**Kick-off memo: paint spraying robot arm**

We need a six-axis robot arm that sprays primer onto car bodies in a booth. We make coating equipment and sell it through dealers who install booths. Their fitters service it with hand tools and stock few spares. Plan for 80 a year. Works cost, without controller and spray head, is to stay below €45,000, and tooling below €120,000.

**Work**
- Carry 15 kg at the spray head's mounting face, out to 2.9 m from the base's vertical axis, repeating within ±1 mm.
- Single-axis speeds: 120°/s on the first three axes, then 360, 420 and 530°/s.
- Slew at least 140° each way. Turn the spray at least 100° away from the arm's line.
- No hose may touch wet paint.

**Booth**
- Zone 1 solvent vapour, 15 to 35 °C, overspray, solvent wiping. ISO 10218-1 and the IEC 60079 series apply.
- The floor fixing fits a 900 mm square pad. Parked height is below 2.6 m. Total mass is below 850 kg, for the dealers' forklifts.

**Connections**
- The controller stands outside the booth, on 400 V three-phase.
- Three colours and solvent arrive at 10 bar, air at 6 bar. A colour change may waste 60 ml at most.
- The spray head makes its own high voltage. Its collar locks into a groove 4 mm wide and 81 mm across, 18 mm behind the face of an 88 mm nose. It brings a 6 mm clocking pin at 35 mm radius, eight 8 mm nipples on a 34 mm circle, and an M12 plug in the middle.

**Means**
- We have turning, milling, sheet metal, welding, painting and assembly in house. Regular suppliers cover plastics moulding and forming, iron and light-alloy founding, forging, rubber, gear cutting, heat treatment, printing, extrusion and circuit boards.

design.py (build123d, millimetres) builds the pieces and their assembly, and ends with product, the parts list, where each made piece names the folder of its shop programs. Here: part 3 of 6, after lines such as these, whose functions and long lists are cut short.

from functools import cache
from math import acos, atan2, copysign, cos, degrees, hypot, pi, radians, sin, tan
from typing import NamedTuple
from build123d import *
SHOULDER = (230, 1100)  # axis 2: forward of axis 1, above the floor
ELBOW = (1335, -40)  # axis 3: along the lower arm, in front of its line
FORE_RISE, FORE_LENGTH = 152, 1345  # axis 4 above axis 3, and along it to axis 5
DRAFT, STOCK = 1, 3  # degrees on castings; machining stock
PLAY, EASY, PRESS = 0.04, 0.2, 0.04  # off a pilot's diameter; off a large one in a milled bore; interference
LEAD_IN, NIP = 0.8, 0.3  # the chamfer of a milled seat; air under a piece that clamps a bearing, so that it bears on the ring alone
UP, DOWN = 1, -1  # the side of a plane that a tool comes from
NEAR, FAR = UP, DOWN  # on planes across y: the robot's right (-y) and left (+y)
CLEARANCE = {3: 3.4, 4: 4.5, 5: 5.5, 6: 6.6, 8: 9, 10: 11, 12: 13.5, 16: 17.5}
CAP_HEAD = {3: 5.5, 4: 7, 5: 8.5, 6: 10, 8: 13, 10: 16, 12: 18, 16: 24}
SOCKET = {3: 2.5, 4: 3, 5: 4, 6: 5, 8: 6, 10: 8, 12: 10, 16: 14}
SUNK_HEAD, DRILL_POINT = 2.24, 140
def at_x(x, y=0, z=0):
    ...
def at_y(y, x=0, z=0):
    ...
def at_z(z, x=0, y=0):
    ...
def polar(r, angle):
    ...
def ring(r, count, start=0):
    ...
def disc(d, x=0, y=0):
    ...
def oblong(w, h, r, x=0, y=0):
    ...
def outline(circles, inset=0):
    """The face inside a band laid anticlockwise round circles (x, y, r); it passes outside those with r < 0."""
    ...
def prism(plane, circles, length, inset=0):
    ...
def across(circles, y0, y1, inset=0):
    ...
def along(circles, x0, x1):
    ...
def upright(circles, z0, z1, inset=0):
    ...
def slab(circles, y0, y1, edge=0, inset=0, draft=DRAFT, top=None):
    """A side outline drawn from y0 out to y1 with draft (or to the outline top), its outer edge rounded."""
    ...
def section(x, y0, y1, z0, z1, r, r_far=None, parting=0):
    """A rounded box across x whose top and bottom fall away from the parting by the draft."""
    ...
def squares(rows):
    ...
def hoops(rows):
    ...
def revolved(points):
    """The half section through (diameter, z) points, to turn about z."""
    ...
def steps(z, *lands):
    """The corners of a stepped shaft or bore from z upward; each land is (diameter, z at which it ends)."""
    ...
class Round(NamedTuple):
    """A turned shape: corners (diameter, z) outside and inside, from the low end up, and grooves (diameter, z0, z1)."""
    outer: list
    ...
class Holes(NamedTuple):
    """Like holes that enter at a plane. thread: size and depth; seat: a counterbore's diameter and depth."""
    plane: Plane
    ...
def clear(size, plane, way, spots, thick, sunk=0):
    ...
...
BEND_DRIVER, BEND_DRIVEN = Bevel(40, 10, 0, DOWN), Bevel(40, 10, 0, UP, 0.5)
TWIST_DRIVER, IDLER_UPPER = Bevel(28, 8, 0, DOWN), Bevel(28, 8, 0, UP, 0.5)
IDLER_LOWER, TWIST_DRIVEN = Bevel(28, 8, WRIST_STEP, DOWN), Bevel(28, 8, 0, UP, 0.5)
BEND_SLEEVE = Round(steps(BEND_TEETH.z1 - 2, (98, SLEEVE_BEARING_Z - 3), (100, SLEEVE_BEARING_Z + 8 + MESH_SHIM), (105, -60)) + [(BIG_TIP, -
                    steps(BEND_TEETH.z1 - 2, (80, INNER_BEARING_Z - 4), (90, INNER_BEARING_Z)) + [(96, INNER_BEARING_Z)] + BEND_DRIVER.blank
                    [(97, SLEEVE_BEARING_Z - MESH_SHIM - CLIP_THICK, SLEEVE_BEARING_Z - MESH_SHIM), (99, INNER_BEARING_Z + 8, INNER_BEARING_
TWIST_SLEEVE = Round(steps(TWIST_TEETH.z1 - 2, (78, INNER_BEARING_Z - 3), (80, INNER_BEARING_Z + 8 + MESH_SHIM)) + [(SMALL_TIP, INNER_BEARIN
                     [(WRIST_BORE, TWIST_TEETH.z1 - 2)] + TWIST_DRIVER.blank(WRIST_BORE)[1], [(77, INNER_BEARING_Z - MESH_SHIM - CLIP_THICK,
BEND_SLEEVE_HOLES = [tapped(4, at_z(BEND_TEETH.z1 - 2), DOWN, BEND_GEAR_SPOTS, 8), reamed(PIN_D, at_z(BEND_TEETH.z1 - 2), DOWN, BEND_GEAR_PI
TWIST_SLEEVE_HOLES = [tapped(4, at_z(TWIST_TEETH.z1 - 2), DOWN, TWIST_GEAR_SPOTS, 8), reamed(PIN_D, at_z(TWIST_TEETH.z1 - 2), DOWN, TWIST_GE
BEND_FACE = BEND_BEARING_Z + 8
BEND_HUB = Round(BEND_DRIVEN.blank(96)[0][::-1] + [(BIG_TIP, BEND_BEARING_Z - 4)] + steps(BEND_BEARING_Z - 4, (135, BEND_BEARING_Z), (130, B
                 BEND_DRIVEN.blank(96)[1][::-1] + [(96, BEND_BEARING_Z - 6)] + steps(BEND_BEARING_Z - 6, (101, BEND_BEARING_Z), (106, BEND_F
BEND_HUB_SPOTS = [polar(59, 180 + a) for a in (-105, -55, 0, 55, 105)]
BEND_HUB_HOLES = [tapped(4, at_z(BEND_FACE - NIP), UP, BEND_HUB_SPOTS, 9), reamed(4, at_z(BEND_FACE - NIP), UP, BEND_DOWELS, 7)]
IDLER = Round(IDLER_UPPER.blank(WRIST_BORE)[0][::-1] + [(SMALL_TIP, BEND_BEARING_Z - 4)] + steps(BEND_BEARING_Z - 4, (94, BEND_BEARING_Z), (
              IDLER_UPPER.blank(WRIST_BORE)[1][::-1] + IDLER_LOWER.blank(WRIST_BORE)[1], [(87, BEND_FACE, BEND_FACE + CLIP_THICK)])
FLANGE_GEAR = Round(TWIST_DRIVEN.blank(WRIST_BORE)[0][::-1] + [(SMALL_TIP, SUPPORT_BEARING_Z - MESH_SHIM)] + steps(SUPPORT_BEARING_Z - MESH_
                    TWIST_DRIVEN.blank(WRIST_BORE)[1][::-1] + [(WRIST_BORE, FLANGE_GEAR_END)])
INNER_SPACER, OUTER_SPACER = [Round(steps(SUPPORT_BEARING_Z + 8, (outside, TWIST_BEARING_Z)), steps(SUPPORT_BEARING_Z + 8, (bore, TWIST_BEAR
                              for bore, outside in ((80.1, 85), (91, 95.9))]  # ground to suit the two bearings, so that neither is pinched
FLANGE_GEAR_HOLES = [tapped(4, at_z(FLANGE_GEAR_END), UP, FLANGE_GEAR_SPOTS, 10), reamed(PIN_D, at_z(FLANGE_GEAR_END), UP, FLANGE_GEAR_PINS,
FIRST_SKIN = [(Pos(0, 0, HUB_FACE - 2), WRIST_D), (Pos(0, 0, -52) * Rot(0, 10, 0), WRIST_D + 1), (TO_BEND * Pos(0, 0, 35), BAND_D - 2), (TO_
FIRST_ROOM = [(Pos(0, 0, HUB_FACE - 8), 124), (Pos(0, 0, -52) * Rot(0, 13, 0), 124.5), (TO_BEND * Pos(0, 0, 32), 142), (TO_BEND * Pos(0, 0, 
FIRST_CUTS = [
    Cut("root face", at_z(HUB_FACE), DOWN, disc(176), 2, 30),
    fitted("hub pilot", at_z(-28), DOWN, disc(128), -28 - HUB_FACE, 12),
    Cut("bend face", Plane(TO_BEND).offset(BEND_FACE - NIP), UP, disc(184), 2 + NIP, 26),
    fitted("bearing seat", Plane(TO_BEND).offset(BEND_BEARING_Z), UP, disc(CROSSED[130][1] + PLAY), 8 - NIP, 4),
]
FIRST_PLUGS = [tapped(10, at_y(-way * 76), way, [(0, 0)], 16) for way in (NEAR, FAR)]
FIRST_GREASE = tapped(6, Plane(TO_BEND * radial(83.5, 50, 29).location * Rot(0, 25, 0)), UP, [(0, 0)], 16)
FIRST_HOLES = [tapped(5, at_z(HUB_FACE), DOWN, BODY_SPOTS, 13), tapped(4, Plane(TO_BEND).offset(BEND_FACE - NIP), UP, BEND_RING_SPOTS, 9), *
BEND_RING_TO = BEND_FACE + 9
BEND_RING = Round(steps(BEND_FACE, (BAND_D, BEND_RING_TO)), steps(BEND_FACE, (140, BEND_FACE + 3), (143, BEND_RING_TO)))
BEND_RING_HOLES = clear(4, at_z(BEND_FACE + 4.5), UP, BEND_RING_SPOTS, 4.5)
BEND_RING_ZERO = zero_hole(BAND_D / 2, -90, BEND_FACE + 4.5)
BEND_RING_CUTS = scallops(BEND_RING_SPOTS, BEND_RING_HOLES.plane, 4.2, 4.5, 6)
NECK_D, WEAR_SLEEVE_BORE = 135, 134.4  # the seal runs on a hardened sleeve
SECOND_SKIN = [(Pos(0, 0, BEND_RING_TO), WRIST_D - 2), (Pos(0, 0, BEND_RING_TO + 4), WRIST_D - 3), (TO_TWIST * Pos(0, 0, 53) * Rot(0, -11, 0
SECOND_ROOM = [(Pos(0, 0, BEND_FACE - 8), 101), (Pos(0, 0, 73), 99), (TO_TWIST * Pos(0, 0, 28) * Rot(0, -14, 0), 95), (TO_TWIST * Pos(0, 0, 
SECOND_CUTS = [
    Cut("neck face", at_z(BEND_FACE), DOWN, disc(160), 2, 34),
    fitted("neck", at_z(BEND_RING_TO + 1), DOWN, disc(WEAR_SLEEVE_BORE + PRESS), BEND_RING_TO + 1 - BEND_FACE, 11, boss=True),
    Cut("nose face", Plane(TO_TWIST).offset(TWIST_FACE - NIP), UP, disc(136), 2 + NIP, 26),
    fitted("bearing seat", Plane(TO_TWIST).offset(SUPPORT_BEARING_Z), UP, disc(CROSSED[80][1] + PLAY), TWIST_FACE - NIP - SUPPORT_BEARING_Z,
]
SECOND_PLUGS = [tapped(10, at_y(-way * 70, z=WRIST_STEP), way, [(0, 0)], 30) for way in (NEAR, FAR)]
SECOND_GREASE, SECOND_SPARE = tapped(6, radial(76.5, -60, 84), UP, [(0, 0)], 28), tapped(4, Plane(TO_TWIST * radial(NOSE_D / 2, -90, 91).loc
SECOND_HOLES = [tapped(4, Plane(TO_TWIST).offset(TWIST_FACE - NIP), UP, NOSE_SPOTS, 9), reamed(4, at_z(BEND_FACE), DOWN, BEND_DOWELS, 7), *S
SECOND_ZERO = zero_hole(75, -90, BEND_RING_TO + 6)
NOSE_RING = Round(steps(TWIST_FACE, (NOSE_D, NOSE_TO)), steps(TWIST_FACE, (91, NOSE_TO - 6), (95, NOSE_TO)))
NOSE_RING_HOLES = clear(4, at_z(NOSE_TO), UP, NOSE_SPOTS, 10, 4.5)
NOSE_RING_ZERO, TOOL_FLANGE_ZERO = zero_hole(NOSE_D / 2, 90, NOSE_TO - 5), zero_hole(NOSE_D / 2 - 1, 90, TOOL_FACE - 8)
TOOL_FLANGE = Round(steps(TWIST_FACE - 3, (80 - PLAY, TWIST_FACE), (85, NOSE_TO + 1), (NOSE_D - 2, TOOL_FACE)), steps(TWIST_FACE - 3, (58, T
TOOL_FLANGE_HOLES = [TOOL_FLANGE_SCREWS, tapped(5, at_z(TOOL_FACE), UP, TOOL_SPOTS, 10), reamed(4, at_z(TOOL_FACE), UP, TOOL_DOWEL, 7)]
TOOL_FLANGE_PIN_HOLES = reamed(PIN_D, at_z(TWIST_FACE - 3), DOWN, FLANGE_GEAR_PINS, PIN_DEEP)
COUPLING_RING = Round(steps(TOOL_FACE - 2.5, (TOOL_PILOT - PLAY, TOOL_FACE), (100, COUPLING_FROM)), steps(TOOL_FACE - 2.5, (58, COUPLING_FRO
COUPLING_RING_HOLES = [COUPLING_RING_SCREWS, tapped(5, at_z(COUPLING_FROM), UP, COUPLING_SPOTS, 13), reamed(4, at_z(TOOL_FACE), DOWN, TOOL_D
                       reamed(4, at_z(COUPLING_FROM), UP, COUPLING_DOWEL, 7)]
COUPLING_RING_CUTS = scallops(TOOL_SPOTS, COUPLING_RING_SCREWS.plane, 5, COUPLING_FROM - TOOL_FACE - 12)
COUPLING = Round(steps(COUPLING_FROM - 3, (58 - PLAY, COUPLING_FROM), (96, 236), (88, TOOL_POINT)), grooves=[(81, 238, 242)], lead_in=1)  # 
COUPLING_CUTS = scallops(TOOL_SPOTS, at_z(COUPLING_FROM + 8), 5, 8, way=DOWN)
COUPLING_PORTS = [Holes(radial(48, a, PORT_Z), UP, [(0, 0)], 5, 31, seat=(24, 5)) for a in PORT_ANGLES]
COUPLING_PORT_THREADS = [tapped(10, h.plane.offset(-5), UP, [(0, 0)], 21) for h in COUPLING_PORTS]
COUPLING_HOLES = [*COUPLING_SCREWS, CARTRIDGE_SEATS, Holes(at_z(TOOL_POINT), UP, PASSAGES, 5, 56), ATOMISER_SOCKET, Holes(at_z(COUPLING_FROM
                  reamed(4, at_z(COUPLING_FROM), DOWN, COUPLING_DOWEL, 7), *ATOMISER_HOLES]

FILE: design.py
# ================================================================ castings
# Each is a skin less a room
@cache
def base_skin():
    with BuildPart() as part:
        loft([at_z(z) * outline(oblong(size, size, r)) for z, size, r in BASE_ROWS], ruled=True)
        add([upright(FOOT, PLATE_THICK - STOCK, FOOT_TOP), upright(disc(TRAY_D), DECK - 6, TRAY_TOP), upright(HORN, HORN_UNDER, TRAY_TOP)])
        add(upright(disc(TRAY_D - 20), DECK + 4, TRAY_TOP + 1), mode=Mode.SUBTRACT)
        add([prism(CONNECTOR_PLATE.seat, CONNECTOR_PLATE.shape, 11, -2), prism(CONDUIT_PORT, CONDUIT_PAD, -11)])
    return part.part


@cache
def base_room():
    rows = [(PLATE_THICK - 10, *BASE_ROWS[0][1:]), (BASE_ROWS[1][0] - 3, *BASE_ROWS[1][1:]), (DECK_UNDER - STOCK, *BASE_ROWS[2][1:])]
    with BuildPart() as part:
        loft([at_z(z) * outline(oblong(size, size, r), BASE_WALL) for z, size, r in rows], ruled=True)
        add([prism(CONDUIT_PORT, disc(CONDUIT_BOSS_D, *spot), -22) for spot in CONDUIT_SCREWS], mode=Mode.SUBTRACT)
        add([upright(disc(80 - 2 * STOCK), DECK_UNDER - 10, DECK + 10), CONNECTOR_PLATE.opening(24, 30), prism(CONDUIT_PORT.offset(8), disc(GLAND_LEDGE), -40)])
    return part.part


@cache
def table_skin():
    def lug(z, inner, outer, inset=0):
        return at_z(z) * outline([(LUG_X[1], -outer, 5), (LUG_X[1], outer, 5), (LUG_X[0], inner, 5), (LUG_X[0], -inner, 5)], inset)

    motor_boss, flanks = oblong(190, 190, 22, SLEW_MOTOR_X), (LUG_HALF, LUG_HALF + (LUG_X[1] - LUG_X[0]) * tan(radians(LUG_ANGLE)))
    with BuildPart() as part:
        add(upright(TABLE, TABLE_UNDER, TABLE_TOP - 1, -STOCK))
        add([upright(oblong(670, 156, 12, 25, y), TABLE_TOP - 2, TABLE_TOP + STOCK) for y in (-238, 238)])
        for shape, top in ((disc(306), DOME_TOP - 7), (motor_boss, DOME_TOP + STOCK), (disc(126), DOME_TOP + STOCK), (DOME_PAD, DOME_TOP + STOCK)):
            loft([at_z(TABLE_TOP - 2) * outline(shape), at_z(top) * outline(shape, 1.5)], ruled=True)
        add(upright(disc(372), TABLE_SEAT - STOCK, TABLE_UNDER + 1))
        loft([lug(LUG_Z[0], *flanks, 1.5), lug(LUG_Z[1], *flanks), lug(TABLE_UNDER + 1, LUG_SPREAD - 20, LUG_SPREAD, -1)], ruled=True)
        revolve(revolved([(TRAY_D - 10, TRAY_TOP + 3), (TRAY_D + 10, TRAY_TOP + 3), (TRAY_D + 13, TABLE_UNDER + 1), (TRAY_D - 14, TABLE_UNDER + 1)]), Axis.Z)
    return part.part


@cache
def table_room():
    with BuildPart() as part:
        add([upright(disc(280), TABLE_SEAT - 10, DOME_TOP - 19), upright(disc(86), DOME_TOP - 20, DOME_TOP + 10), upright(disc(108, SLEW_MOTOR_X), TABLE_SEAT + 17.5, DOME_TOP + 10)])
    return part.part


def sills():
    return [end * upright(oblong(SILL[0], 2 * SILL_HALF - 1, 2, SILL_X + 3), TABLE_TOP - STOCK, TABLE_TOP + SILL[1]) for end in TABLE_ENDS]

@cache
def turret_skin():
    with BuildPart() as part:
        for side in (-1, 1):
            add(slab(TURRET_SIDE, 0, side * TURRET_Y))
            add(slab(TURRET_SIDE, side * TURRET_Y, side * (TURRET_Y + 8), inset=LIP_INSET, draft=COVER_DRAFT))  # the lip inside the cover
            add(slab(TURRET_SIDE, side * (TURRET_Y + 10), side * (CHEEK_Y + STOCK), inset=18, draft=2), mode=Mode.SUBTRACT)
        split(bisect_by=at_z(TABLE_TOP - STOCK))
        add([upright(TURRET_FOOT, TABLE_TOP - STOCK, TURRET_FOOT_TOP + STOCK), *sills()])
        add([slab(disc(TURRET_LUG_D, *spot), side * CHEEK_Y, side * TURRET_FOOT_Y) for spot in TURRET_LUGS for side in (-1, 1)])
        add([across(SLOT_SIDE, -SLOT_Y, SLOT_Y), upright(oblong(900, 2 * FOOT_RELIEF, 5, 25), TABLE_TOP - 5, TABLE_TOP + 1)], mode=Mode.SUBTRACT)
        add(prism(TURRET_CLAMP, oblong(52, 76, 8), -11))
        add([slab([(x + way * (HOOK_REACH + run), HOOK_Z, HOOK_RIB / 2) for run in (0, HOOK_RIB_RUN)], side * CHEEK_Y, side * (HOOK_Y + STOCK)) for x, way, side in HOOK_CORNERS])
        add(slab(disc(26, TURRET_STRAP.origin.X, TURRET_STRAP.origin.Z), -CHEEK_Y, -HOOK_Y - STOCK))
        add([prism(seat, SHOULDER_BUFFER, SHOULDER_BUFFER_THICK, -1) for seat in SHOULDER_BUFFERS], mode=Mode.SUBTRACT)
    return part.part


@cache
def turret_room():
    inner = CHEEK_Y + STOCK - TURRET_WALL
    with BuildPart() as part:
        add(across(TURRET_SIDE, -inner, inner, TURRET_WALL + 2))
        add(across(SLOT_SIDE, -TURRET_Y, TURRET_Y, -TURRET_WALL), mode=Mode.SUBTRACT)
        add([prism(seat, shape, -depth) for seat, (shape, depth) in zip(SHOULDER_BUFFERS, BUFFER_BEAMS)], mode=Mode.SUBTRACT)
        add([sill.fuse(Pos(0, 0, -10) * sill) for sill in sills()], mode=Mode.SUBTRACT)
        split(bisect_by=at_z(TABLE_TOP - 10))
        add([across(oblong(620, 270, 50, 20, 735), -CHEEK_Y - 10, CHEEK_Y + 10), TOP_PANEL.opening(16, 30)])
        add([across(disc(d - 2 * STOCK, *SHOULDER), side * (SLOT_Y - 5), side * (CHEEK_Y + 10)) for side, d in ((1, SHOULDER_REDUCER.body), (-1, TRUNNION_D))], mode=Mode.ADD)
    return part.part


@cache
def root_skin():
    with BuildPart() as part:
        loft([section(*row) for row in NECK_ROWS])
        loft([section(x, *NECK_ROWS[-1][1:]) for x in (NECK_ROWS[-1][0], SHELL_FROM + STOCK)], ruled=True)
        add([slab(disc(HUB_D), 0, side * HUB_Y, 3) for side in (-1, 1)])
        add([slab(pad, -115, -120, draft=10) for pad in ROOT_PADS])
        add(slab(disc(SHOULDER_REDUCER.body + 12), HUB_Y + 1, HUB_FLOOR + 4, draft=1.5), mode=Mode.SUBTRACT)
    return part.part


@cache
def root_room():
    # The neck is thick in front and behind, where it meets the buffers
    rows = [(60, -111, 111, -140, 132, 25), (165, -109, 109, -84, 117, 25), (215, -106, 106, -73, 116, 28), (255, -100, 100, -73, 116, 28), (272, -91, 91, -71, 111, 18), (SHELL_FROM + 10, -91, 91, -71, 111, 18)]
    inner = TRUNNION_END + 8
    with BuildPart() as part:
        loft([section(*row) for row in rows], ruled=True)
        add([across(disc(SHOULDER_REDUCER.body + 32), HUB_FLOOR - HUB_WALL - STOCK, HUB_Y), across(disc(TRUNNION_SEAL[1] + 20), -HUB_Y, inner)], mode=Mode.SUBTRACT)
        add([across(disc(HUB_D - 26), inner - 1, HUB_FLOOR - HUB_WALL - STOCK), across(disc(SHOULDER_BEARING[1] - 14), -HUB_Y - 8, inner), across(disc(140), 0, HUB_FLOOR + 10)])
    return part.part


def pockets(spots, d, x0, x1):
    """Grooves for the heads of a flange's screws; they open outward and run out on the taper."""
    ways = [(y, z, *((20 * y / abs(y), 0) if abs(y) > abs(z) else (0, 20 * z / abs(z)))) for y, z in spots]
    return [along([(y, z, d / 2), (y + u, z + v, d / 2 + 2)], x0, x1) for y, z, u, v in ways]


@cache
def shell_skin():
    with BuildPart() as part:
        loft(squares(SHELL_ROWS), ruled=True)
        add(pockets(SHELL_SPOTS, POCKET_D, SHELL_FROM + FLANGE_THICK, SHELL_FROM + 100) + pockets(SHELL_SPOTS, POCKET_D, SHELL_TO - FLANGE_THICK, SHELL_TO - 100), mode=Mode.SUBTRACT)
        add([prism(HATCH_SEAT.offset(STOCK), HATCH, -22, -1), prism(PUMP_LID.seat.offset(-STOCK), PUMP_LID.shape, 10), prism(ARM_CLAMP.offset(-STOCK), oblong(76, 54, 8), 14)])
        add(slab(disc(15, SWEEP_SEAT.origin.X, SWEEP_SEAT.origin.Z), SHELL_HALF - 10, SWEEP_SEAT.origin.Y, draft=3))
        add([slab(pad, SHELL_HALF - 2, SHELL_HALF + 3, draft=10) for pad in SPARE_PADS])
        add(upright(LABEL_FIELD, -SHELL_HALF - 1, 2.5 - SHELL_HALF), mode=Mode.SUBTRACT)
    return part.part


@cache
def shell_room():
    with BuildPart() as part:
        add(along(SHELL_BORE, SHELL_FROM - 10, SHELL_TO + 10))
        add(along(oblong(SHELL_HALF, 2 * SHELL_HALF, 2, BAY_DRY + SHELL_HALF / 2), BAY_FROM - BAY_WALL, BAY_TO + BAY_WALL), mode=Mode.SUBTRACT)
        add(along(BAY, BAY_FROM, BAY_TO))
        add([prism(PUMP_SEAT.offset(-STOCK), PUMP_FLANGE, PUMP_SEAT.origin.Y + STOCK - BAY_DRY), *[prism(seat, disc(16), -22) for seat in ARM_STRAPS]], mode=Mode.SUBTRACT)
        add([prism(HATCH_SEAT.offset(8), HATCH, -30, HATCH_RIM + 3), PUMP_LID.opening(17, 20), prism(PUMP_SEAT.offset(-10), disc(PUMP_SERVO[0] + 4), 40)])
    return part.part


@cache
def head_skin():
    with BuildPart() as part:
        add([slab(HEAD_NEAR, 0, HEAD_ROWS[-1][1], HEAD_ROWS[-1][3]), slab(HEAD_FAR, 0, HEAD_ROWS[-1][2], HEAD_ROWS[-1][4])])
        split(bisect_by=at_x(HEAD_STATION))
        loft([section(x, y0, y1, *FLANGE_Z, r0, r1) for x, y0, y1, r0, r1 in HEAD_ROWS], ruled=True)
        add(across(disc(ELBOW_REDUCER.rim + 4, *ELBOW), -STOCK, 1))
        add(prism(FOLD_BUFFER, BUFFER, BUFFER_THICK, -1), mode=Mode.SUBTRACT)
    return part.part


@cache
def head_room():
    z0, z1 = FLANGE_Z[0] + 10, FLANGE_Z[1] - 10
    rows = [(SHELL_TO - 10, -91, 91, -71, 111, 18), (SHELL_TO + 28, -91, 91, -71, 111, 18), (1008, -149, 118, z0 + 1, z1 - 1, 8, 26), (HEAD_STATION + 6, -149, 147, z0 + 1, z1 - 1, 8, 8)]
    with BuildPart() as part:
        add([across(HEAD_NEAR, -150, EAR_FLOOR, 10), across(HEAD_FAR, EAR_FLOOR, 148, 10)])
        split(bisect_by=at_x(HEAD_STATION))
        loft([section(*row) for row in rows], ruled=True)
        add(prism(ELBOW_MOTOR_SEAT.offset(STOCK), oblong(146, 320, 10), -STOCK - 14), mode=Mode.SUBTRACT)  # the motor's wall
        add([prism(FOLD_BUFFER.offset(4), FOLD_BEAM, -20), across(EAR_RIB, 0, HEAD_Y)], mode=Mode.SUBTRACT)
        add([prism(ELBOW_MOTOR_SEAT.offset(10), disc(ELBOW_MOTOR.pilot - 2 * STOCK), -30), across(disc(ELBOW_REDUCER.body - 2 * STOCK, *ELBOW), -10, 30)])
        add([HEAD_COVER.opening(12, 16), EAR_COVER.opening(13, 16)])
    return part.part


def elbow_body(wall, rows):
    with BuildPart() as part:
        add([slab(ELBOW_SIDE, ELBOW_PARTING, side * (ELBOW_Y - wall), ELBOW_EDGE - wall, wall) for side in (-1, 1)])
        split(bisect_by=at_x(ELBOW_STATION), keep=Keep.BOTTOM)
        loft([section(x, -half, half, FORE_RISE - high, FORE_RISE + high, r, parting=ELBOW_PARTING) for x, half, high, r in rows], ruled=True)
        add(slab(EAR_ROOM, ELBOW_Y + 10, ELBOW_PARTING - wall, inset=-wall - 3), mode=Mode.SUBTRACT)
    return part.part


@cache
def elbow_skin():
    with BuildPart() as part:
        add(elbow_body(0, [(x, half, FLANGE_HALF, r) for x, half, r in ELBOW_ROWS]))
        add(prism(ROUND_COVER.seat.offset(STOCK), ROUND_COVER.shape, -24, -1))
        add([slab(disc(ELBOW_REDUCER.rim + 6), 0, ELBOW_FLOOR + 4), prism(STRETCH_BUFFER, BUFFER, BUFFER_THICK, -1)], mode=Mode.SUBTRACT)
    return part.part


@cache
def elbow_room():
    w, cup_floor = ELBOW_WALL, ELBOW_FLOOR - 20 - STOCK
    rows = [(ELBOW_STATION, ELBOW_Y - w, FLANGE_HALF - w, ELBOW_EDGE - w), (388, FLANGE_HALF - 4, FLANGE_HALF - w, 30), (400, 93, 94, 10), (ELBOW_END + 10, 93, 94, 10)]
    with BuildPart() as part:
        add(elbow_body(w, rows))
        add([across([(0, 0, BARREL_R - 1.5), (125, 12, 12)], cup_floor, 0), prism(TOP_COVER.seat.offset(-11), TOP_COVER.shape, 20, -3), prism(SLEEVE_CLAMP, oblong(76, 30, 8), 14)], mode=Mode.SUBTRACT)
        add([prism(ELBOW_STRAP_SEAT, disc(16), -32), prism(STRETCH_BUFFER.offset(12), STRETCH_BEAM, -30), across(FLOOR_RIB, -50, ELBOW_Y)], mode=Mode.SUBTRACT)
        add([across(CUP_WEB, cup_floor, cup_floor + CUP_WEB_THICK), across(RIM_WEB, ELBOW_PARTING - RIM_WEB_THICK, ELBOW_PARTING)], mode=Mode.SUBTRACT)
        add([across(disc(48 - 2 * STOCK), ELBOW_FLOOR - 30, ELBOW_FLOOR + 10), ROUND_COVER.opening(14, 20), TOP_COVER.opening(14, 20)])
    return part.part


@cache
def fore_skin():
    with BuildPart() as part:
        loft(squares(FORE_ROWS), ruled=True)
        add(pockets(FORE_SPOTS, FORE_POCKET_D, FORE_FROM + FLANGE_THICK, FORE_FROM + 120), mode=Mode.SUBTRACT)
    return part.part


@cache
def fore_room():
    with BuildPart() as part:
        add([along(FORE_BORE, FORE_FROM - 10, FORE_TO - 45), along(FORE_END_BORE, FORE_TO - 45, FORE_TO + 10)])
        add([along(oblong(52, 52, 10, *polar(86, a)), FORE_TO - 26, FORE_TO + 20) for a in (0, 90, 180, 270)], mode=Mode.SUBTRACT)  # lugs for the carrier
        add(prism(BOOT_SEAT.offset(-8), OVAL_HOLE, 24))
    return part.part


@cache
def adapter_skin():
    with BuildPart() as part:
        faces = [Rot(0, -90, 0) * face for face in squares(ADAPTER_ROWS)]
        loft(faces[:2])
        loft(faces[1:])
    return part.part


@cache
def adapter_room():
    with BuildPart() as part:
        add([upright(CARRIER, CARRIER_FROM - 10, ROLL_BEARING_Z - STOCK, STOCK), upright(disc(124), ROLL_BEARING_Z - 10, SEAM + 10)])
    return part.part


def bent(rows):
    with BuildPart() as part:
        loft(hoops(rows), ruled=True)
    return part.part


def pocket_mouths(spots, z0, z1):
    """Cast grooves where a long counterbore runs out on the skin."""
    return [slab([(x, z0, 4.5), (x, z1, 4.5)], y, 1.5 * y, draft=-3) for x, y in spots]


@cache
def first_skin():
    with BuildPart() as part:
        add(bent(FIRST_SKIN))
        add(pocket_mouths(POCKET_SPOTS, -44, -8), mode=Mode.SUBTRACT)
    return part.part


@cache
def second_skin():
    with BuildPart() as part:
        add([bent(SECOND_SKIN), upright(disc(NECK_D + 4), BEND_FACE - 2, BEND_RING_TO + 1)])
        add(pocket_mouths(BEND_HUB_SPOTS[::4], 102, 140), mode=Mode.SUBTRACT)
    return part.part


def casting(skin, room, cuts, holes):
    with BuildPart() as part:
        add(skin)
        add(room, mode=Mode.SUBTRACT)
        mill(*cuts)
        drill(*holes)
    return part.part


def make_base():
    return casting(base_skin(), base_room(), BASE_CUTS, BASE_HOLES)


def make_turntable():
    return casting(table_skin(), table_room(), TABLE_CUTS, TABLE_HOLES + TABLE_RIM_HOLES)


def make_turret():
    return casting(turret_skin(), turret_room(), TURRET_CUTS, TURRET_HOLES)


def make_arm_root():
    return casting(root_skin(), root_room(), ROOT_CUTS, [*ROOT_HOLES, ROOT_FRONT_HOLES, ROOT_EARTH, ROOT_CLIP, ROOT_ZERO])


def make_arm_shell():
    return casting(shell_skin(), shell_room(), SHELL_CUTS, SHELL_HOLES)


def make_arm_head():
    return casting(head_skin(), head_room(), HEAD_CUTS, [*HEAD_HOLES, *EAR_GREASE, HEAD_ZERO])


def make_elbow_housing():
    return casting(elbow_skin(), elbow_room(), ELBOW_CUTS, [*ELBOW_HOLES, ELBOW_CLIP, ELBOW_STRAP_HOLE, ELBOW_SPARE, ELBOW_ZERO])


def make_forearm_shell():
    return casting(fore_skin(), fore_room(), FORE_CUTS, FORE_HOLES + COLLAR_PORTS)


def make_wrist_adapter():
    return casting(adapter_skin(), adapter_room(), ADAPTER_CUTS, ADAPTER_HOLES + SKIRT_HOLES + ADAPTER_PLUGS + CORNER_PLUGS)


def make_first_wrist_body():
    return casting(first_skin(), bent(FIRST_ROOM), FIRST_CUTS, [*FIRST_HOLES, *FIRST_PLUGS, FIRST_GREASE])

def make_second_wrist_body():
    return casting(second_skin(), bent(SECOND_ROOM), SECOND_CUTS, [*SECOND_HOLES, *SECOND_PLUGS, SECOND_GREASE, SECOND_SPARE, SECOND_ZERO])


# ================================================================ covers, plates and brackets
def cover_body(side, wall, skirt=0):
    """The side cover's outside, or its inside at that wall; the left one bulges over the shoulder motor."""
    lean = tan(radians(COVER_DRAFT))
    with BuildPart() as part:
        add(slab(TURRET_SIDE, side * (TURRET_Y - skirt), side * (COVER_Y - wall), COVER_EDGE - wall, COVER_INSET + wall * hypot(1, lean) - skirt * lean, COVER_DRAFT))
        if side > 0:
            lower = 0.6 * wall / (BULGE_Y - TURRET_Y)
            top = [[t + (f - t) * lower for f, t in zip(*pair)] for pair in zip(BULGE_FOOT, BULGE_TOP)]
            add(slab(BULGE_FOOT, TURRET_Y + 5 - 0.4 * wall, BULGE_Y - wall, BULGE_EDGE - wall, 0.94 * wall, top=top))
            fillet([e for e in part.edges(Select.NEW) if e.is_interior], BULGE_BLEND + wall)
    return part.part


def side_cover(side):
    with BuildPart() as part:
        add(cover_body(side, 0))
        add(cover_body(side, COVER_WALL, 5), mode=Mode.SUBTRACT)
        split(bisect_by=at_z(TABLE_UNDER))
        split(bisect_by=at_y(side * (TURRET_Y + 1)), keep=Keep.BOTTOM if side > 0 else Keep.TOP)
        drill(*cover_holes(side), *[REST_COVER_HOLES] * (side > 0))
    return part.part


def make_right_cover():
    return side_cover(-1)


def make_left_cover():
    return side_cover(1)


def flat(shape, thick, way=UP, windows=(), holes=()):
    with BuildPart() as part:
        extrude(outline(shape), thick, dir=(0, 0, way))
        for window in windows:
            extrude(outline(window), thick, dir=(0, 0, way), mode=Mode.SUBTRACT)
        drill(*holes)
    return part.part


def lid(cover, windows=(), holes=()):
    return flat(cover.shape, cover.thick, cover.way, windows, [cover.holes(), *holes])


def make_floor_plate():
    return flat(PLATE, PLATE_THICK, UP, ANCHOR_HOLES, PLATE_HOLES)


def make_connector_plate():
    return lid(CONNECTOR_PLATE, CONNECTOR_WINDOWS, [SOCKET_THREADS, PORT_HOLES, BRACKET_THREADS])


def make_top_panel():
    return lid(TOP_PANEL)


def make_pump_lid():
    return lid(PUMP_LID)


def make_valve_plate():
    return lid(VALVE_PLATE, holes=[VALVE_THREADS])


def make_name_plate():
    return flat(NAME_PLATE.shape, NAME_PLATE.thick, UP, NAME_HOLES)


def make_head_cover():
    return lid(HEAD_COVER)


def make_ear_cover():
    return lid(EAR_COVER)


def make_round_cover():
    with BuildPart() as part:
        revolve(ROUND_COVER_SHAPE.sketch(), Axis.Z)
        drill(ROUND_COVER.holes())
    return part.part


def make_top_cover():
    return lid(TOP_COVER)


def make_oval_plate():
    return lid(OVAL_PLATE, [OVAL_HOLE])


def make_roll_ring():
    return lid(ROLL_RING, [disc(ROLL_RING_BORE)])


def make_belt_flange():
    return lid(BELT_FLANGE, [disc(ELBOW_MOTOR.shaft + 1)])


def make_hatch():
    def dome(wall):
        shape = Solid.make_loft([(at_z(z) * outline(HATCH, HATCH_RIM - 3 + wall + inset)).outer_wire() for z, inset in ((-bool(wall), 0), (HATCH_RISE - wall, 6))], True)
        return shape.fillet(10 - wall, shape.edges().group_by(Axis.Z)[-1])

    with BuildPart() as part:
        extrude(outline(HATCH), HATCH_WALL, dir=(0, 0, 1))
        add(dome(0))
        add(dome(HATCH_WALL), mode=Mode.SUBTRACT)
        drill(*HATCH_HOLES)
    return part.part


def make_clamp_foot():
    return flat(CLAMP_BASE, CLAMP_FOOT, holes=CLAMP_FOOT_HOLES)


def make_conduit_clamp():
    return flat(CLAMP_RING, CLAMP_THICK, holes=[CLAMP_RING_HOLES, *PINCH_HOLES])


def make_clamp_plate():
    return flat(CLAMP_PLATE, CLAMP_PLATE_THICK, FAR, CLAMP_PLATE_HOLES)


def make_sleeve_boot():
    return flat(OVAL, BOOT_THICK, FAR, BOOT_HOLES)


def make_cover_hook():
    """z is the axis of the cover's corner. It has a notch at each end, to fit all four corners."""
    inside, (d, length), half = COVER_EDGE - COVER_WALL, HOOK_SCREW, HOOK_HALF + 5
    back = HOOK_Y - COVER_Y + COVER_EDGE + 0.2
    with BuildPart() as part:
        add(across(oblong(60, 2 * half, 2, HOOK_REACH + 16), back, back + length - 0.4))
        chamfer(part.edges().filter_by(Axis.X).group_by(Axis.Y)[-1], 1.5)  # a ramp under the screw's head
        add(across(oblong(60, 2 * half, 2, HOOK_REACH + 50), back, back + 50).cut(upright(disc(2 * inside - 8), -half, half)))
        add(upright(disc(2 * inside), -half, half), mode=Mode.INTERSECT)
        add([across([(HOOK_REACH, side * z, r) for z, r in ((HOOK_HALF - 0.5, d / 2 + 0.5), (half + 4, d / 2 + 2))], 0, back + length) for side in (-1, 1)], mode=Mode.SUBTRACT)
    return part.part


def make_harness_duct():
    (x0, x1), half, under = DUCT_X, DUCT_WIDE / 2, PULLEY_TO + 2.5
    chute, trough = oblong(x1 - x0, DUCT_WIDE, 6, (x0 + x1) / 2, ELBOW[1]), [(x0 + 6, ELBOW[1] + half - 6, 6), (x0 + 6, ELBOW[1] - half + 6, 6), (*ELBOW, half)]
    with BuildPart() as part:
        add([across(chute, EAR_FLOOR, DUCT_TOP), across(trough, under, DUCT_TOP), across(disc(DUCT_WIDE, *ELBOW), PULLEY_TO - 4, under)])
        add([across(chute, EAR_FLOOR + DUCT_FOOT, DUCT_TOP, DUCT_WALL), across(trough, under + DUCT_WALL, DUCT_TOP, DUCT_WALL), across(disc(DUCT_WIDE - 6, *ELBOW), 0, DUCT_TOP)], mode=Mode.SUBTRACT)
        add(upright(oblong(x1 - x0 - 12, 58, 4, (x0 + x1) / 2, EAR_FLOOR + DUCT_FOOT + 32), ELBOW[1] + half - 4, ELBOW[1] + half + 1), mode=Mode.SUBTRACT)
        drill(DUCT_HOLES)
    return part.part


def make_sleeve_clamp():
    with BuildPart() as part:
        add([upright(CLAMP_BASE, 0, CLAMP_FOOT), across([(-16, 12, 6), (16, 12, 6), (0, SLEEVE_LIFT, SLEEVE_D / 2 + 12)], -14, 14)])
        add(across(oblong(18, 16, 3, 39, SLEEVE_LIFT + 10), -10, 10))  # the latch; the clamp is drawn shut and in one piece
        bore = [(0, -20), (SLEEVE_D - 1, -20), (SLEEVE_D - 1, -3), (SLEEVE_D - 6, 0), (SLEEVE_D - 1, 3), (SLEEVE_D - 1, 20), (0, 20)]  # its rib lies in a groove of the sleeve
        revolve(at_y(0, z=SLEEVE_LIFT) * revolved(bore), Axis((0, 0, SLEEVE_LIFT), (0, 1, 0)), mode=Mode.SUBTRACT)
        drill(CLAMP_FOOT_HOLES[0])
    return part.part


def bent_strip(strip, *holes):
    edge = at_x(0, z=strip.thick / 2) * Face(Wire.make_rect(strip.width, strip.thick))
    with BuildPart() as part:
        for place, length, angle in zip(strip.starts(), strip.flats, (*strip.bends, 0)):
            add(place * Solid.extrude(edge, (length, 0, 0)))
            if angle:
                add(place * Pos(length, 0, 0) * Solid.revolve(edge, abs(angle), Axis((0, 0, 2 * strip.thick if angle > 0 else -strip.thick), (0, -angle, 0))))
        drill(*holes)
    return part.part


def make_conduit_rest():
    return bent_strip(REST, clear(5, at_z(REST.thick), UP, REST_SPOTS, REST.thick), REST_TIE)


def make_comb_bracket():
    return bent_strip(BRACKET, *BRACKET_HOLES)


def make_harness_bracket():
    return bent_strip(STRAP_BRACKET, clear(6, at_z(STRAP_BRACKET.thick), UP, STRAP_FOOT_SPOTS, STRAP_BRACKET.thick), STRAP_BRACKET_HOLE)


def insert_holes(strap, sizes):
    """For the purge hose in the middle, and the cable in each lane of the harness."""
    return [Holes(at_z(strap.width), UP, [spot], d, strap.width + 1) for d, spot in zip((PURGE_HOSE_D, *sizes), [(0, 0), *LANES]) if d]


def insert(strap, sizes):
    # the slits are not drawn
    return flat(disc(strap.d + 2 * INSERT_SQUEEZE), strap.width, holes=insert_holes(strap, sizes))


def make_riser_insert():
    return insert(STRAP, RISER_SIZES)


def make_arm_insert():
    return insert(STRAP, ARM_SIZES)


def make_elbow_insert():
    return insert(ELBOW_STRAP, ARM_SIZES[:4])


def board_comb(cables):
    """It stands on a junction board; each cable (diameter, spot) snaps in from the edge, through a mouth of three quarters of its size."""
    top = BOARD_COMB_LIFT + BOARD_COMB_THICK
    with BuildPart() as part:
        add([upright(BOARD, BOARD_COMB_LIFT, top), *[upright(disc(6.4, *spot), 0, top) for spot in BOARD_SPOTS]])
        for d, (x, y) in cables:
            add([upright(disc(d - 0.4, x, y), 0, top), upright([(x, y, 0.375 * d), (x, 2.5 * y, 0.375 * d)], 0, top)], mode=Mode.SUBTRACT)
        drill(clear(3, at_z(top), UP, BOARD_SPOTS, top))
    return part.part


def make_turret_comb():
    return board_comb([*zip(TRUNK_D, (TRUNK_IN, TRUNK_ON)), *[(SIGNAL_D, spot) for spot in MOTOR_SOCKETS]])


def make_elbow_comb():
    return board_comb([(TRUNK_D[1], TRUNK_IN), *[(WIRE_D, spot) for spot in MOTOR_SOCKETS]])


def tunnel_wall():
    mouth = TUNNEL_BORE + 2 * TUNNEL_LEAD * tan(radians(TUNNEL_LEAD_ANGLE))
    wall = revolved([(mouth, 0), (TUNNEL_D, 0), (TUNNEL_D, TUNNEL_LENGTH), (TUNNEL_BORE, TUNNEL_LENGTH), (TUNNEL_BORE, TUNNEL_LEAD)])
    return wall.fillet_2d(TUNNEL_EDGE, wall.vertices().sort_by_distance((0, 0, 0))[:2])


def make_hose_tunnel():
    with BuildPart() as part:
        revolve(tunnel_wall(), Axis.Z)
    return part.part


def make_hose_comb():
    return flat(COMB, COMB_THICK, holes=COMB_HOLES)


def make_motor_flange():
    with BuildPart() as part:
        extrude(outline(MOTOR_FLANGE), MOTOR_FLANGE_THICK + MOTOR_FLANGE_PILOT, dir=(0, 0, 1))
        mill(*MOTOR_FLANGE_CUTS)
        drill(*MOTOR_FLANGE_HOLES)
    return part.part


def make_motor_plate():
    with BuildPart() as part:
        add(upright(MOTOR_PLATE, PLATE_FROM, PLATE_TO))
        mill(*MOTOR_PLATE_CUTS)
        drill(*MOTOR_PLATE_HOLES)
    return part.part


def make_pinion_carrier():
    with BuildPart() as part:
        add(upright(CARRIER, CARRIER_FROM, CARRIER_TO))
        mill(*CARRIER_CUTS)
        drill(*CARRIER_HOLES, *CARRIER_RIM_HOLES)
    return part.part


def make_junction_board():
    with BuildPart() as part:
        extrude(outline(BOARD), BOARD_THICK, dir=(0, 0, 1))
        drill(Holes(at_z(BOARD_THICK), UP, BOARD_SPOTS, 3.2, 2))
    return part.part


# ================================================================ turned pieces and gears
def turned(shape, *holes, cuts=(), spur=None, bevels=(), key=None):
    with BuildPart() as part:
        revolve(shape.sketch(), Axis.Z)
        if spur:
            extrude(spur.sketch(), spur.z1 - spur.z0, dir=(0, 0, 1), mode=Mode.SUBTRACT)
        for bevel in bevels:
            add(bevel.gaps(), mode=Mode.SUBTRACT)
        if key:
            extrude(keyway(key), 200, both=True, mode=Mode.SUBTRACT)
        mill(*cuts)
        drill(*holes)
    return part.part


def make_slew_guard():
    return turned(SLEW_GUARD, SLEW_GUARD_HOLES)


def make_slew_gear():
    return turned(SLEW_GEAR, SLEW_GEAR_HOLES, spur=SLEW_GEAR_TEETH)


def make_slew_pinion():
    return turned(SLEW_PINION, SLEW_PINION_SET, spur=SLEW_PINION_TEETH, key=SLEW_MOTOR.key)


def make_trunnion():
    return turned(TRUNNION, TRUNNION_HOLES)


def make_motor_pulley():
    return turned(MOTOR_PULLEY, MOTOR_PULLEY_SET, BELT_FLANGE.threads(), cuts=belt_grooves(0), key=ELBOW_MOTOR.key)


def make_elbow_pulley():
    return turned(ELBOW_PULLEY, ELBOW_PULLEY_HOLES, cuts=belt_grooves(1))


def make_elbow_guard():
    return turned(ELBOW_GUARD, ELBOW_GUARD_HOLES)


def make_drive_shaft():
    with BuildPart() as part:
        revolve(revolved(steps(0, (SHAFT_D, SHAFT_LENGTH)) + steps(0, (SHAFT_BORE, SHAFT_LENGTH))[::-1]), Axis.Z)
        drill(*SHAFT_HOLES)
        mill(*SHAFT_SLITS)
    return part.part


def make_roll_pinion():
    return turned(PINIONS[0], cuts=[KEY_SLOT], spur=PINION_TEETH[0])


def make_bend_pinion():
    return turned(PINIONS[1], cuts=[KEY_SLOT], spur=PINION_TEETH[1])


def make_twist_pinion():
    return turned(PINIONS[2], cuts=[KEY_SLOT], spur=PINION_TEETH[2])


def make_hose_liner():
    return turned(LINER, LINER_SCREWS)


def make_bend_guard():
    """It lies about the point where two axes of the wrist meet."""
    ends, (floor, width) = [Plane(place).offset(GUARD_LEG) for place in GUARD_LEGS], GUARD_GROOVE
    with BuildPart() as part:
        with BuildLine() as way:
            FilletPolyline(ends[0].origin, (0, 0, 0), ends[1].origin, radius=GUARD_R)
        with BuildSketch(ends[0]):
            Circle(GUARD_D / 2)
            Circle(GUARD_BORE / 2, mode=Mode.SUBTRACT)
        sweep(path=way.wire())
        chamfer([edge for end in ends for edge in part.edges().filter_by(GeomType.CIRCLE) if (edge.arc_center - end.origin).length < 0.01], 1)
        add([end.offset(-GUARD_RING_IN - width / 2) * washer(floor, GUARD_D + 1, width) for end in ends], mode=Mode.SUBTRACT)
        add([across(disc(16), side * (GUARD_BORE + 0.4) / 2, side * GUARD_BOSS_Y) for side in (-1, 1)])
        add([across(disc(10.2), side * PLUG_TIP_Y, side * GUARD_BOSS_Y) for side in (-1, 1)], mode=Mode.SUBTRACT)
    return part.part


def make_bend_mesh_shim():
    return flat(disc(BEND_SHIM[1]), MESH_SHIM, windows=[disc(BEND_SHIM[0])])


def make_twist_mesh_shim():
    return flat(disc(TWIST_SHIM[1]), MESH_SHIM, windows=[disc(TWIST_SHIM[0])])


def make_inner_spacer():
    return turned(INNER_SPACER)


def make_outer_spacer():
    return turned(OUTER_SPACER)


def make_roll_hub():
    return turned(ROLL_HUB, *ROLL_HUB_HOLES, ROLL_HUB_ZERO)

def make_roll_gear():
    return turned(ROLL_GEAR, GEAR_HOLES[0], GEAR_PIN_HOLES[0], spur=ROLL_TEETH)


def make_bend_gear():
    return turned(BEND_GEAR, GEAR_HOLES[1], GEAR_PIN_HOLES[1], spur=BEND_TEETH)


def make_twist_gear():
    return turned(TWIST_GEAR, GEAR_HOLES[2], GEAR_PIN_HOLES[2], spur=TWIST_TEETH)


def make_bend_sleeve():
    return turned(BEND_SLEEVE, *BEND_SLEEVE_HOLES, bevels=[BEND_DRIVER])


def make_twist_sleeve():
    return turned(TWIST_SLEEVE, *TWIST_SLEEVE_HOLES, bevels=[TWIST_DRIVER])


def make_bend_bevel():
    return turned(BEND_HUB, *BEND_HUB_HOLES, bevels=[BEND_DRIVEN])


def make_idler_bevel():
    return turned(IDLER, bevels=[IDLER_UPPER, IDLER_LOWER])


def make_flange_bevel():
    return turned(FLANGE_GEAR, *FLANGE_GEAR_HOLES, bevels=[TWIST_DRIVEN])


def make_bend_ring():
    return turned(BEND_RING, BEND_RING_HOLES, BEND_RING_ZERO, cuts=BEND_RING_CUTS)


def make_nose_ring():
    return turned(NOSE_RING, NOSE_RING_HOLES, NOSE_RING_ZERO)


def make_tool_flange():
    return turned(TOOL_FLANGE, *TOOL_FLANGE_HOLES, TOOL_FLANGE_PIN_HOLES, TOOL_FLANGE_ZERO)


def make_coupling_ring():
    return turned(COUPLING_RING, *COUPLING_RING_HOLES, cuts=COUPLING_RING_CUTS)


def make_coupling():
    return turned(COUPLING, *COUPLING_HOLES, *COUPLING_PORTS, *COUPLING_PORT_THREADS, cuts=COUPLING_CUTS)


# ================================================================ bought parts, to their outer sizes
def spun(points):
    with BuildPart() as part:
        revolve(revolved(points), Axis.Z)
    return part.part


def washer(bore, outside, width):
    return spun([(bore, 0), (outside, 0), (outside, width), (bore, width)])


def plain(size, plane, way, spots, depth):
    """Holes of a bought part; tapped ones stand at the thread's diameter."""
    return Holes(plane, way, spots, size, depth)


@cache
def screw(standard, size, length):
    tip = [(size, 0.12 * size - length), (0.76 * size, -length), (0, -length)]
    head, top, key = {
        "ISO4762": ([(0.9 * CAP_HEAD[size], size), (CAP_HEAD[size], 0.9 * size), (CAP_HEAD[size], 0), (size, 0)], size, SOCKET[size]),
        "ISO10642": ([(SUNK_HEAD * size, 0), (size, (1 - SUNK_HEAD) * size / 2)], 0, 0.62 * size),
        "ISO7380": ([(0.76 * size, 0.55 * size), (1.5 * size, 0.36 * size), (1.9 * size, 0.08 * size), (1.9 * size, 0), (size, 0)], 0.55 * size, 0.6 * size),
        "ISO4026": ([(size, 0)], 0, size / 2),
    }[standard]
    with BuildPart() as part:
        revolve(revolved([(0, top), *head, *tip]), Axis.Z)
        extrude(Face(Wire.make_polygon([(*p, top) for p in ring(key / 2 / cos(pi / 6), 6)])), 0.45 * size, dir=(0, 0, -1), mode=Mode.SUBTRACT)
    return part.part


def bearing_rings(bore, outside, width, slide=0.03):
    mean, deep = (bore + outside) / 2, (outside - bore) / 5
    rib = [(mean - 1, 0), (mean - 1, 0.3 * width), (mean + deep, 0.3 * width), (mean + deep, 0.7 * width), (mean - 1, 0.7 * width), (mean - 1, width)]
    race = [(mean + 1, 0), (mean + 1, 0.3 * width - slide), (mean + deep + 0.06, 0.3 * width - slide), (mean + deep + 0.06, 0.7 * width + slide), (mean + 1, 0.7 * width + slide), (mean + 1, width)]
    return (spun([(bore, 0.3), (bore + 0.6, 0), *rib, (bore + 0.6, width), (bore, width - 0.3)]),
            spun([(outside, 0.3), (outside - 0.6, 0), *race, (outside - 0.6, width), (outside, width - 0.3)]))


def lip_seal(shaft, outside, width):
    mean = (shaft + outside) / 2
    return spun([(outside + 2 * PRESS, 0), (outside + 2 * PRESS, width), (mean, width), (mean, 0.3 * width), (shaft + 1.2, 0.8 * width), (shaft, 0.8 * width), (shaft + 1.6, 0)])


def motor_parts(motor, geared=False):
    """Case and rotor, with brake and encoder inside the case."""
    cap = 0.2 * motor.square
    body = oblong(60, 60, 6) if geared else disc(motor.square - 2)
    core = [(motor.shaft + 4, -10), (0.5 * motor.square, -10), (0.5 * motor.square, -0.6 * motor.length), (0, -0.6 * motor.length)]
    with BuildPart() as case:
        add([upright(oblong(motor.square, motor.square, motor.square / 12), -motor.flange, 0), upright(body, cap - motor.length, -1), spun(Round(steps(-1, (motor.pilot, 4))).chains()[0] + [(0, 4), (0, -1)])])
        add([upright(disc(0.5 * motor.square), -motor.length, cap - motor.length + 1)] + [prism(plug, disc(0.14 * motor.square), -0.3 * motor.square) for plug in motor_plugs(motor, geared)])
        revolve(revolved([(0, 5), (motor.shaft + 4.1, 5)] + [(d + 0.1 * bool(d), z + (0.05 if z == -10 else -0.05)) for d, z in core]), Axis.Z, mode=Mode.SUBTRACT)
        drill(plain(motor.screw, at_z(0), UP, motor.spots(), 12) if geared else clear(motor.screw, at_z(0), UP, motor.spots(), motor.flange))
    collar = SHAFT_FROM - PLATE_FROM - 0.3 if geared else 4
    with BuildPart() as rotor:
        revolve(revolved([(0, motor.stub), (motor.shaft - 1, motor.stub), (motor.shaft, motor.stub - 0.5), (motor.shaft, collar), (motor.shaft + 4, collar), *core]), Axis.Z)
        add(prism(at_x(0, z=motor.stub - 15), [(0, z, motor.key[0] / 2) for z in (motor.key[0] / 2 - 12, 12 - motor.key[0] / 2)], motor.key[1]))
    return case.part, rotor.part


def motor_plugs(motor, geared=False):
    """The faces of the power plug and the encoder plug."""
    if geared:
        return [Plane((0, side * 0.34 * motor.square, -motor.length), (1, 0, 0), (0, 0, -1)) for side in (-1, 1)]
    return [at_x(0.42 * motor.square, side * 0.1 * motor.square, 0.09 * motor.square - motor.length) for side in (-1, 1)]


def reducer_parts(unit, key=None, ports=()):
    def race(d, gap):
        return [(d + gap, 0), (d + gap, 30 - gap / 2), (d + 8 + gap, 30 - gap / 2), (d + 8 + gap, 44 + gap / 2), (d + gap, 44 + gap / 2), (d + gap, 0)]

    def between(d, gap, z0, z1):
        return [(d + gap, z0), *race(d, gap)[1:-1], (d + gap, z1)]

    def led_in(outside):
        return Round(outside, lead_in=LEAD_IN).chains()[0]

    with BuildPart() as case:
        lands = [(unit.body, unit.flange[0]), (unit.rim, unit.flange[1])] + [(unit.body, unit.length)] * (unit.length > unit.flange[1])
        revolve(revolved(led_in(steps(6, *lands)) + between(unit.output, 0.08, 6, unit.length)[::-1]), Axis.Z)
        drill(clear(unit.rim_screw, at_z(unit.flange[1]), UP, unit.rim_spots, unit.flange[1] - unit.flange[0]), *ports)
    with BuildPart() as output:
        revolve(revolved(led_in(between(unit.output, 0, 0, unit.length - 3)) + between(unit.input, 0.08, 0, unit.length - 3)[::-1]), Axis.Z)
        drill(plain(unit.out_screw, at_z(0), DOWN, unit.out_spots, 2 * unit.out_screw), reamed(unit.pin[0], at_z(0), DOWN, [polar(*unit.pin[1:])], 12))
    with BuildPart() as entry:
        revolve(revolved(led_in(between(unit.input, 0, 8, unit.hub)) + [(unit.bore, unit.hub), (unit.bore, 8)]), Axis.Z)
        if key:
            extrude(keyway(key), unit.hub, dir=(0, 0, 1), mode=Mode.SUBTRACT)
        else:
            drill(plain(unit.in_screw, at_z(unit.hub), UP, unit.in_spots, 2 * unit.in_screw + 2))
    return case.part, output.part, entry.part


def grip_shim(unit, bore):
    """It lies on the face of a reducer's output, over its dowel."""
    holes = [disc(CLEARANCE[unit.out_screw], *spot) for spot in unit.out_spots]
    return flat(disc(unit.output - 2), GRIP_SHIM, windows=[disc(bore), *holes, disc(unit.pin[0] + 0.5, *polar(*unit.pin[1:]))])


def make_belt():
    wheels = [(ELBOW_MOTOR_SEAT.origin.X, ELBOW_MOTOR_SEAT.origin.Z, PULLEY_D[0] / 2), (*ELBOW, PULLEY_D[1] / 2)]
    y0 = (PULLEY_FROM + PULLEY_TO - BELT_WIDTH) / 2
    with BuildPart() as part:  # its teeth are left off
        add(across(wheels, y0, y0 + BELT_WIDTH, -2.6))
        add(across(wheels, y0, y0 + BELT_WIDTH), mode=Mode.SUBTRACT)
    return part.part


def along_sleeve(run):
    """The sleeve's section so far from its clamp: it curves into the forearm, and back to run straight into the liner."""
    turn = radians(SLEEVE_TURN)
    inward, back = min(max(run / SLEEVE_R, 0), turn), min(max((run - SLEEVE_R * turn) / SLEEVE_BACK_R, 0), turn)
    straight = run - SLEEVE_R * inward - SLEEVE_BACK_R * back
    x = SLEEVE_FROM + straight + SLEEVE_R * sin(inward) + SLEEVE_BACK_R * (sin(inward) - sin(inward - back))
    y = ELBOW_Y + SLEEVE_LIFT - SLEEVE_R * (1 - cos(inward)) - SLEEVE_BACK_R * (cos(inward - back) - cos(inward))
    return Plane((x, y, FORE_RISE), (0, 0, 1), (cos(inward - back), -sin(inward - back), 0))


def make_sleeve():
    def hoop(run, d):
        return along_sleeve(run) * outline(disc(d))

    seen = SLEEVE_R * radians(SLEEVE_TURN)
    ribs, hidden = int(seen / 7), [seen + (SLEEVE_LENGTH - seen) * k / 10 for k in range(1, 11)]  # inside the forearm its ribs are left off
    with BuildPart() as part:
        collar = [hoop(run, SLEEVE_D - 6 * (run == -16)) for run in (-32, -19.5, -16, -12.5)]
        loft(collar + [hoop(seen * k / (2 * ribs), SLEEVE_D - 6 * (k % 2)) for k in range(2 * ribs + 1)] + [hoop(run, SLEEVE_D) for run in hidden], ruled=True)
        loft([hoop(run, SLEEVE_D - 9) for run in (-33, *[(seen + 1) * k / 12 for k in range(13)], *[run + 1 for run in hidden])], ruled=True, mode=Mode.SUBTRACT)
    return part.part


def block(width, depth, high, ears=None, size=6, ear=8, ports=(), port=0):
    """A unit that stands on z = 0, with a foot for its screws."""
    with BuildPart() as part:
        add(upright(oblong(width, depth, 5), 0, high))
        if ears:
            add(upright(oblong(max(width, 2 * max(x for x, _ in ears) + 2.4 * size), max(depth, 2 * max(y for _, y in ears) + 2.4 * size), 4), 0, ear))
            drill(clear(size, at_z(ear), UP, ears, ear))
        drill(*ports)
    return part.part


def make_socket():
    with BuildPart() as part:
        add([block(94, 44, 28, SOCKET_SCREWS, 4, 5), upright(oblong(*SOCKET_WINDOW, 4), -14, 0, 1)])
        add(upright(oblong(82, 34, 3), 14, 28), mode=Mode.SUBTRACT)
    return part.part


def make_purge_unit():
    """It lies inside the connector plate, and its nozzle looks out through it."""
    with BuildPart() as part:
        add([block(84, 56, 70, ports=[plain(5, at_z(0), DOWN, PURGE_SCREWS, 12)]), upright(disc(PORT_D - 1), -20, 0)])
        drill(Holes(at_z(-20), DOWN, [(0, 0)], PURGE_HOSE_D, 91))
    return part.part


def make_hose_bulkhead():
    (floor, width), top = TUNNEL_GROOVE, BULKHEAD_HIGH + BULKHEAD_SPIGOT
    with BuildPart() as part:
        add([block(64, 84, BULKHEAD_HIGH, ports=[plain(5, at_z(0), DOWN, BULKHEAD_SCREWS, 12)]), upright(disc(PORT_D - 1), -20, 0)])
        revolve(Round(steps(BULKHEAD_HIGH - 2, (TUNNEL_BORE - EASY, top)), grooves=[(floor, *[top - (BULKHEAD_SPIGOT + side * width) / 2 for side in (1, -1)])], lead_in=1).sketch(), Axis.Z)
        drill(*hose_holes(-20, BULKHEAD_SPOTS, top + 21), Holes(at_z(-20), DOWN, [BULKHEAD_DRAIN], HOSE_D, top + 21))
    return part.part


def make_conduit_fitting():
    with BuildPart() as part:
        add([upright(oblong(112, 112, 12), 0, 8), upright(disc(CONDUIT_D + 14), 0, 50)])
        revolve(revolved(steps(0, (GLAND_D, GLAND_SEAT), (GLAND_LEDGE, GLAND_SEAT + 4), (CONDUIT_D + 1, 50)) + [(0, 50), (0, 0)]), Axis.Z, mode=Mode.SUBTRACT)
        drill(clear(6, at_z(8), UP, CONDUIT_SCREWS, 8))
    return part.part


def hose_holes(z, spots, depth):
    """For the hoses, and the atomiser's cable in their middle."""
    return [Holes(at_z(z), DOWN, [spot], d, depth) for spot, d in zip([*spots, (0, 0)], [*HOSE_SIZES, LEAD_D])]


def make_hose_gland():
    return flat(disc(GLAND_D + 2 * PRESS), GLAND_FREE, holes=hose_holes(0, GLAND_SPOTS, GLAND_FREE + 1))


def make_clamp_bush():
    with BuildPart() as part:
        revolve(Round(steps(-9, (CONDUIT_D + 8, -6), (CONDUIT_D + 16, -3), (CONDUIT_D + 24, 0), (BUSH_D, CLAMP_THICK)), steps(-9, (CONDUIT_D, CLAMP_THICK))).sketch(), Axis.Z)
        add(upright(oblong(CLAMP_SLIT, 40, 1, 0, CONDUIT_D / 2), -10, CLAMP_THICK + 1), mode=Mode.SUBTRACT)
    return part.part


def make_buffer():
    return flat(BUFFER, BUFFER_THICK)


def make_shoulder_buffer():
    return flat(SHOULDER_BUFFER, SHOULDER_BUFFER_THICK)


def make_slew_buffer():
    """Its screws lie on the steel foot, at the bottom of deep wells."""
    holes = Holes(at_z(SLEW_BUFFER_THICK), UP, SLEW_BUFFER_SPOTS, CLEARANCE[8], SLEW_BUFFER_THICK + 1, seat=(18, SLEW_BUFFER_THICK - SLEW_BUFFER_FOOT))
    return flat(oblong(*SLEW_BUFFER, 5), SLEW_BUFFER_THICK, holes=[holes])


def band_clamp(strap):
    half = strap.width / 2
    with BuildPart() as part:
        add([upright(oblong(strap.width, strap.aside + half, 3, 0, (half - strap.aside) / 2), 0, 2 * strap.thick), along(disc(strap.d + 2 * strap.thick, -strap.aside, strap.lift), -half, half)])
        add(along(disc(strap.d, -strap.aside, strap.lift), -strap.width, strap.width), mode=Mode.SUBTRACT)
        drill(clear(6, at_z(2 * strap.thick), UP, [(0, 0)], 2 * strap.thick))
    return part.part
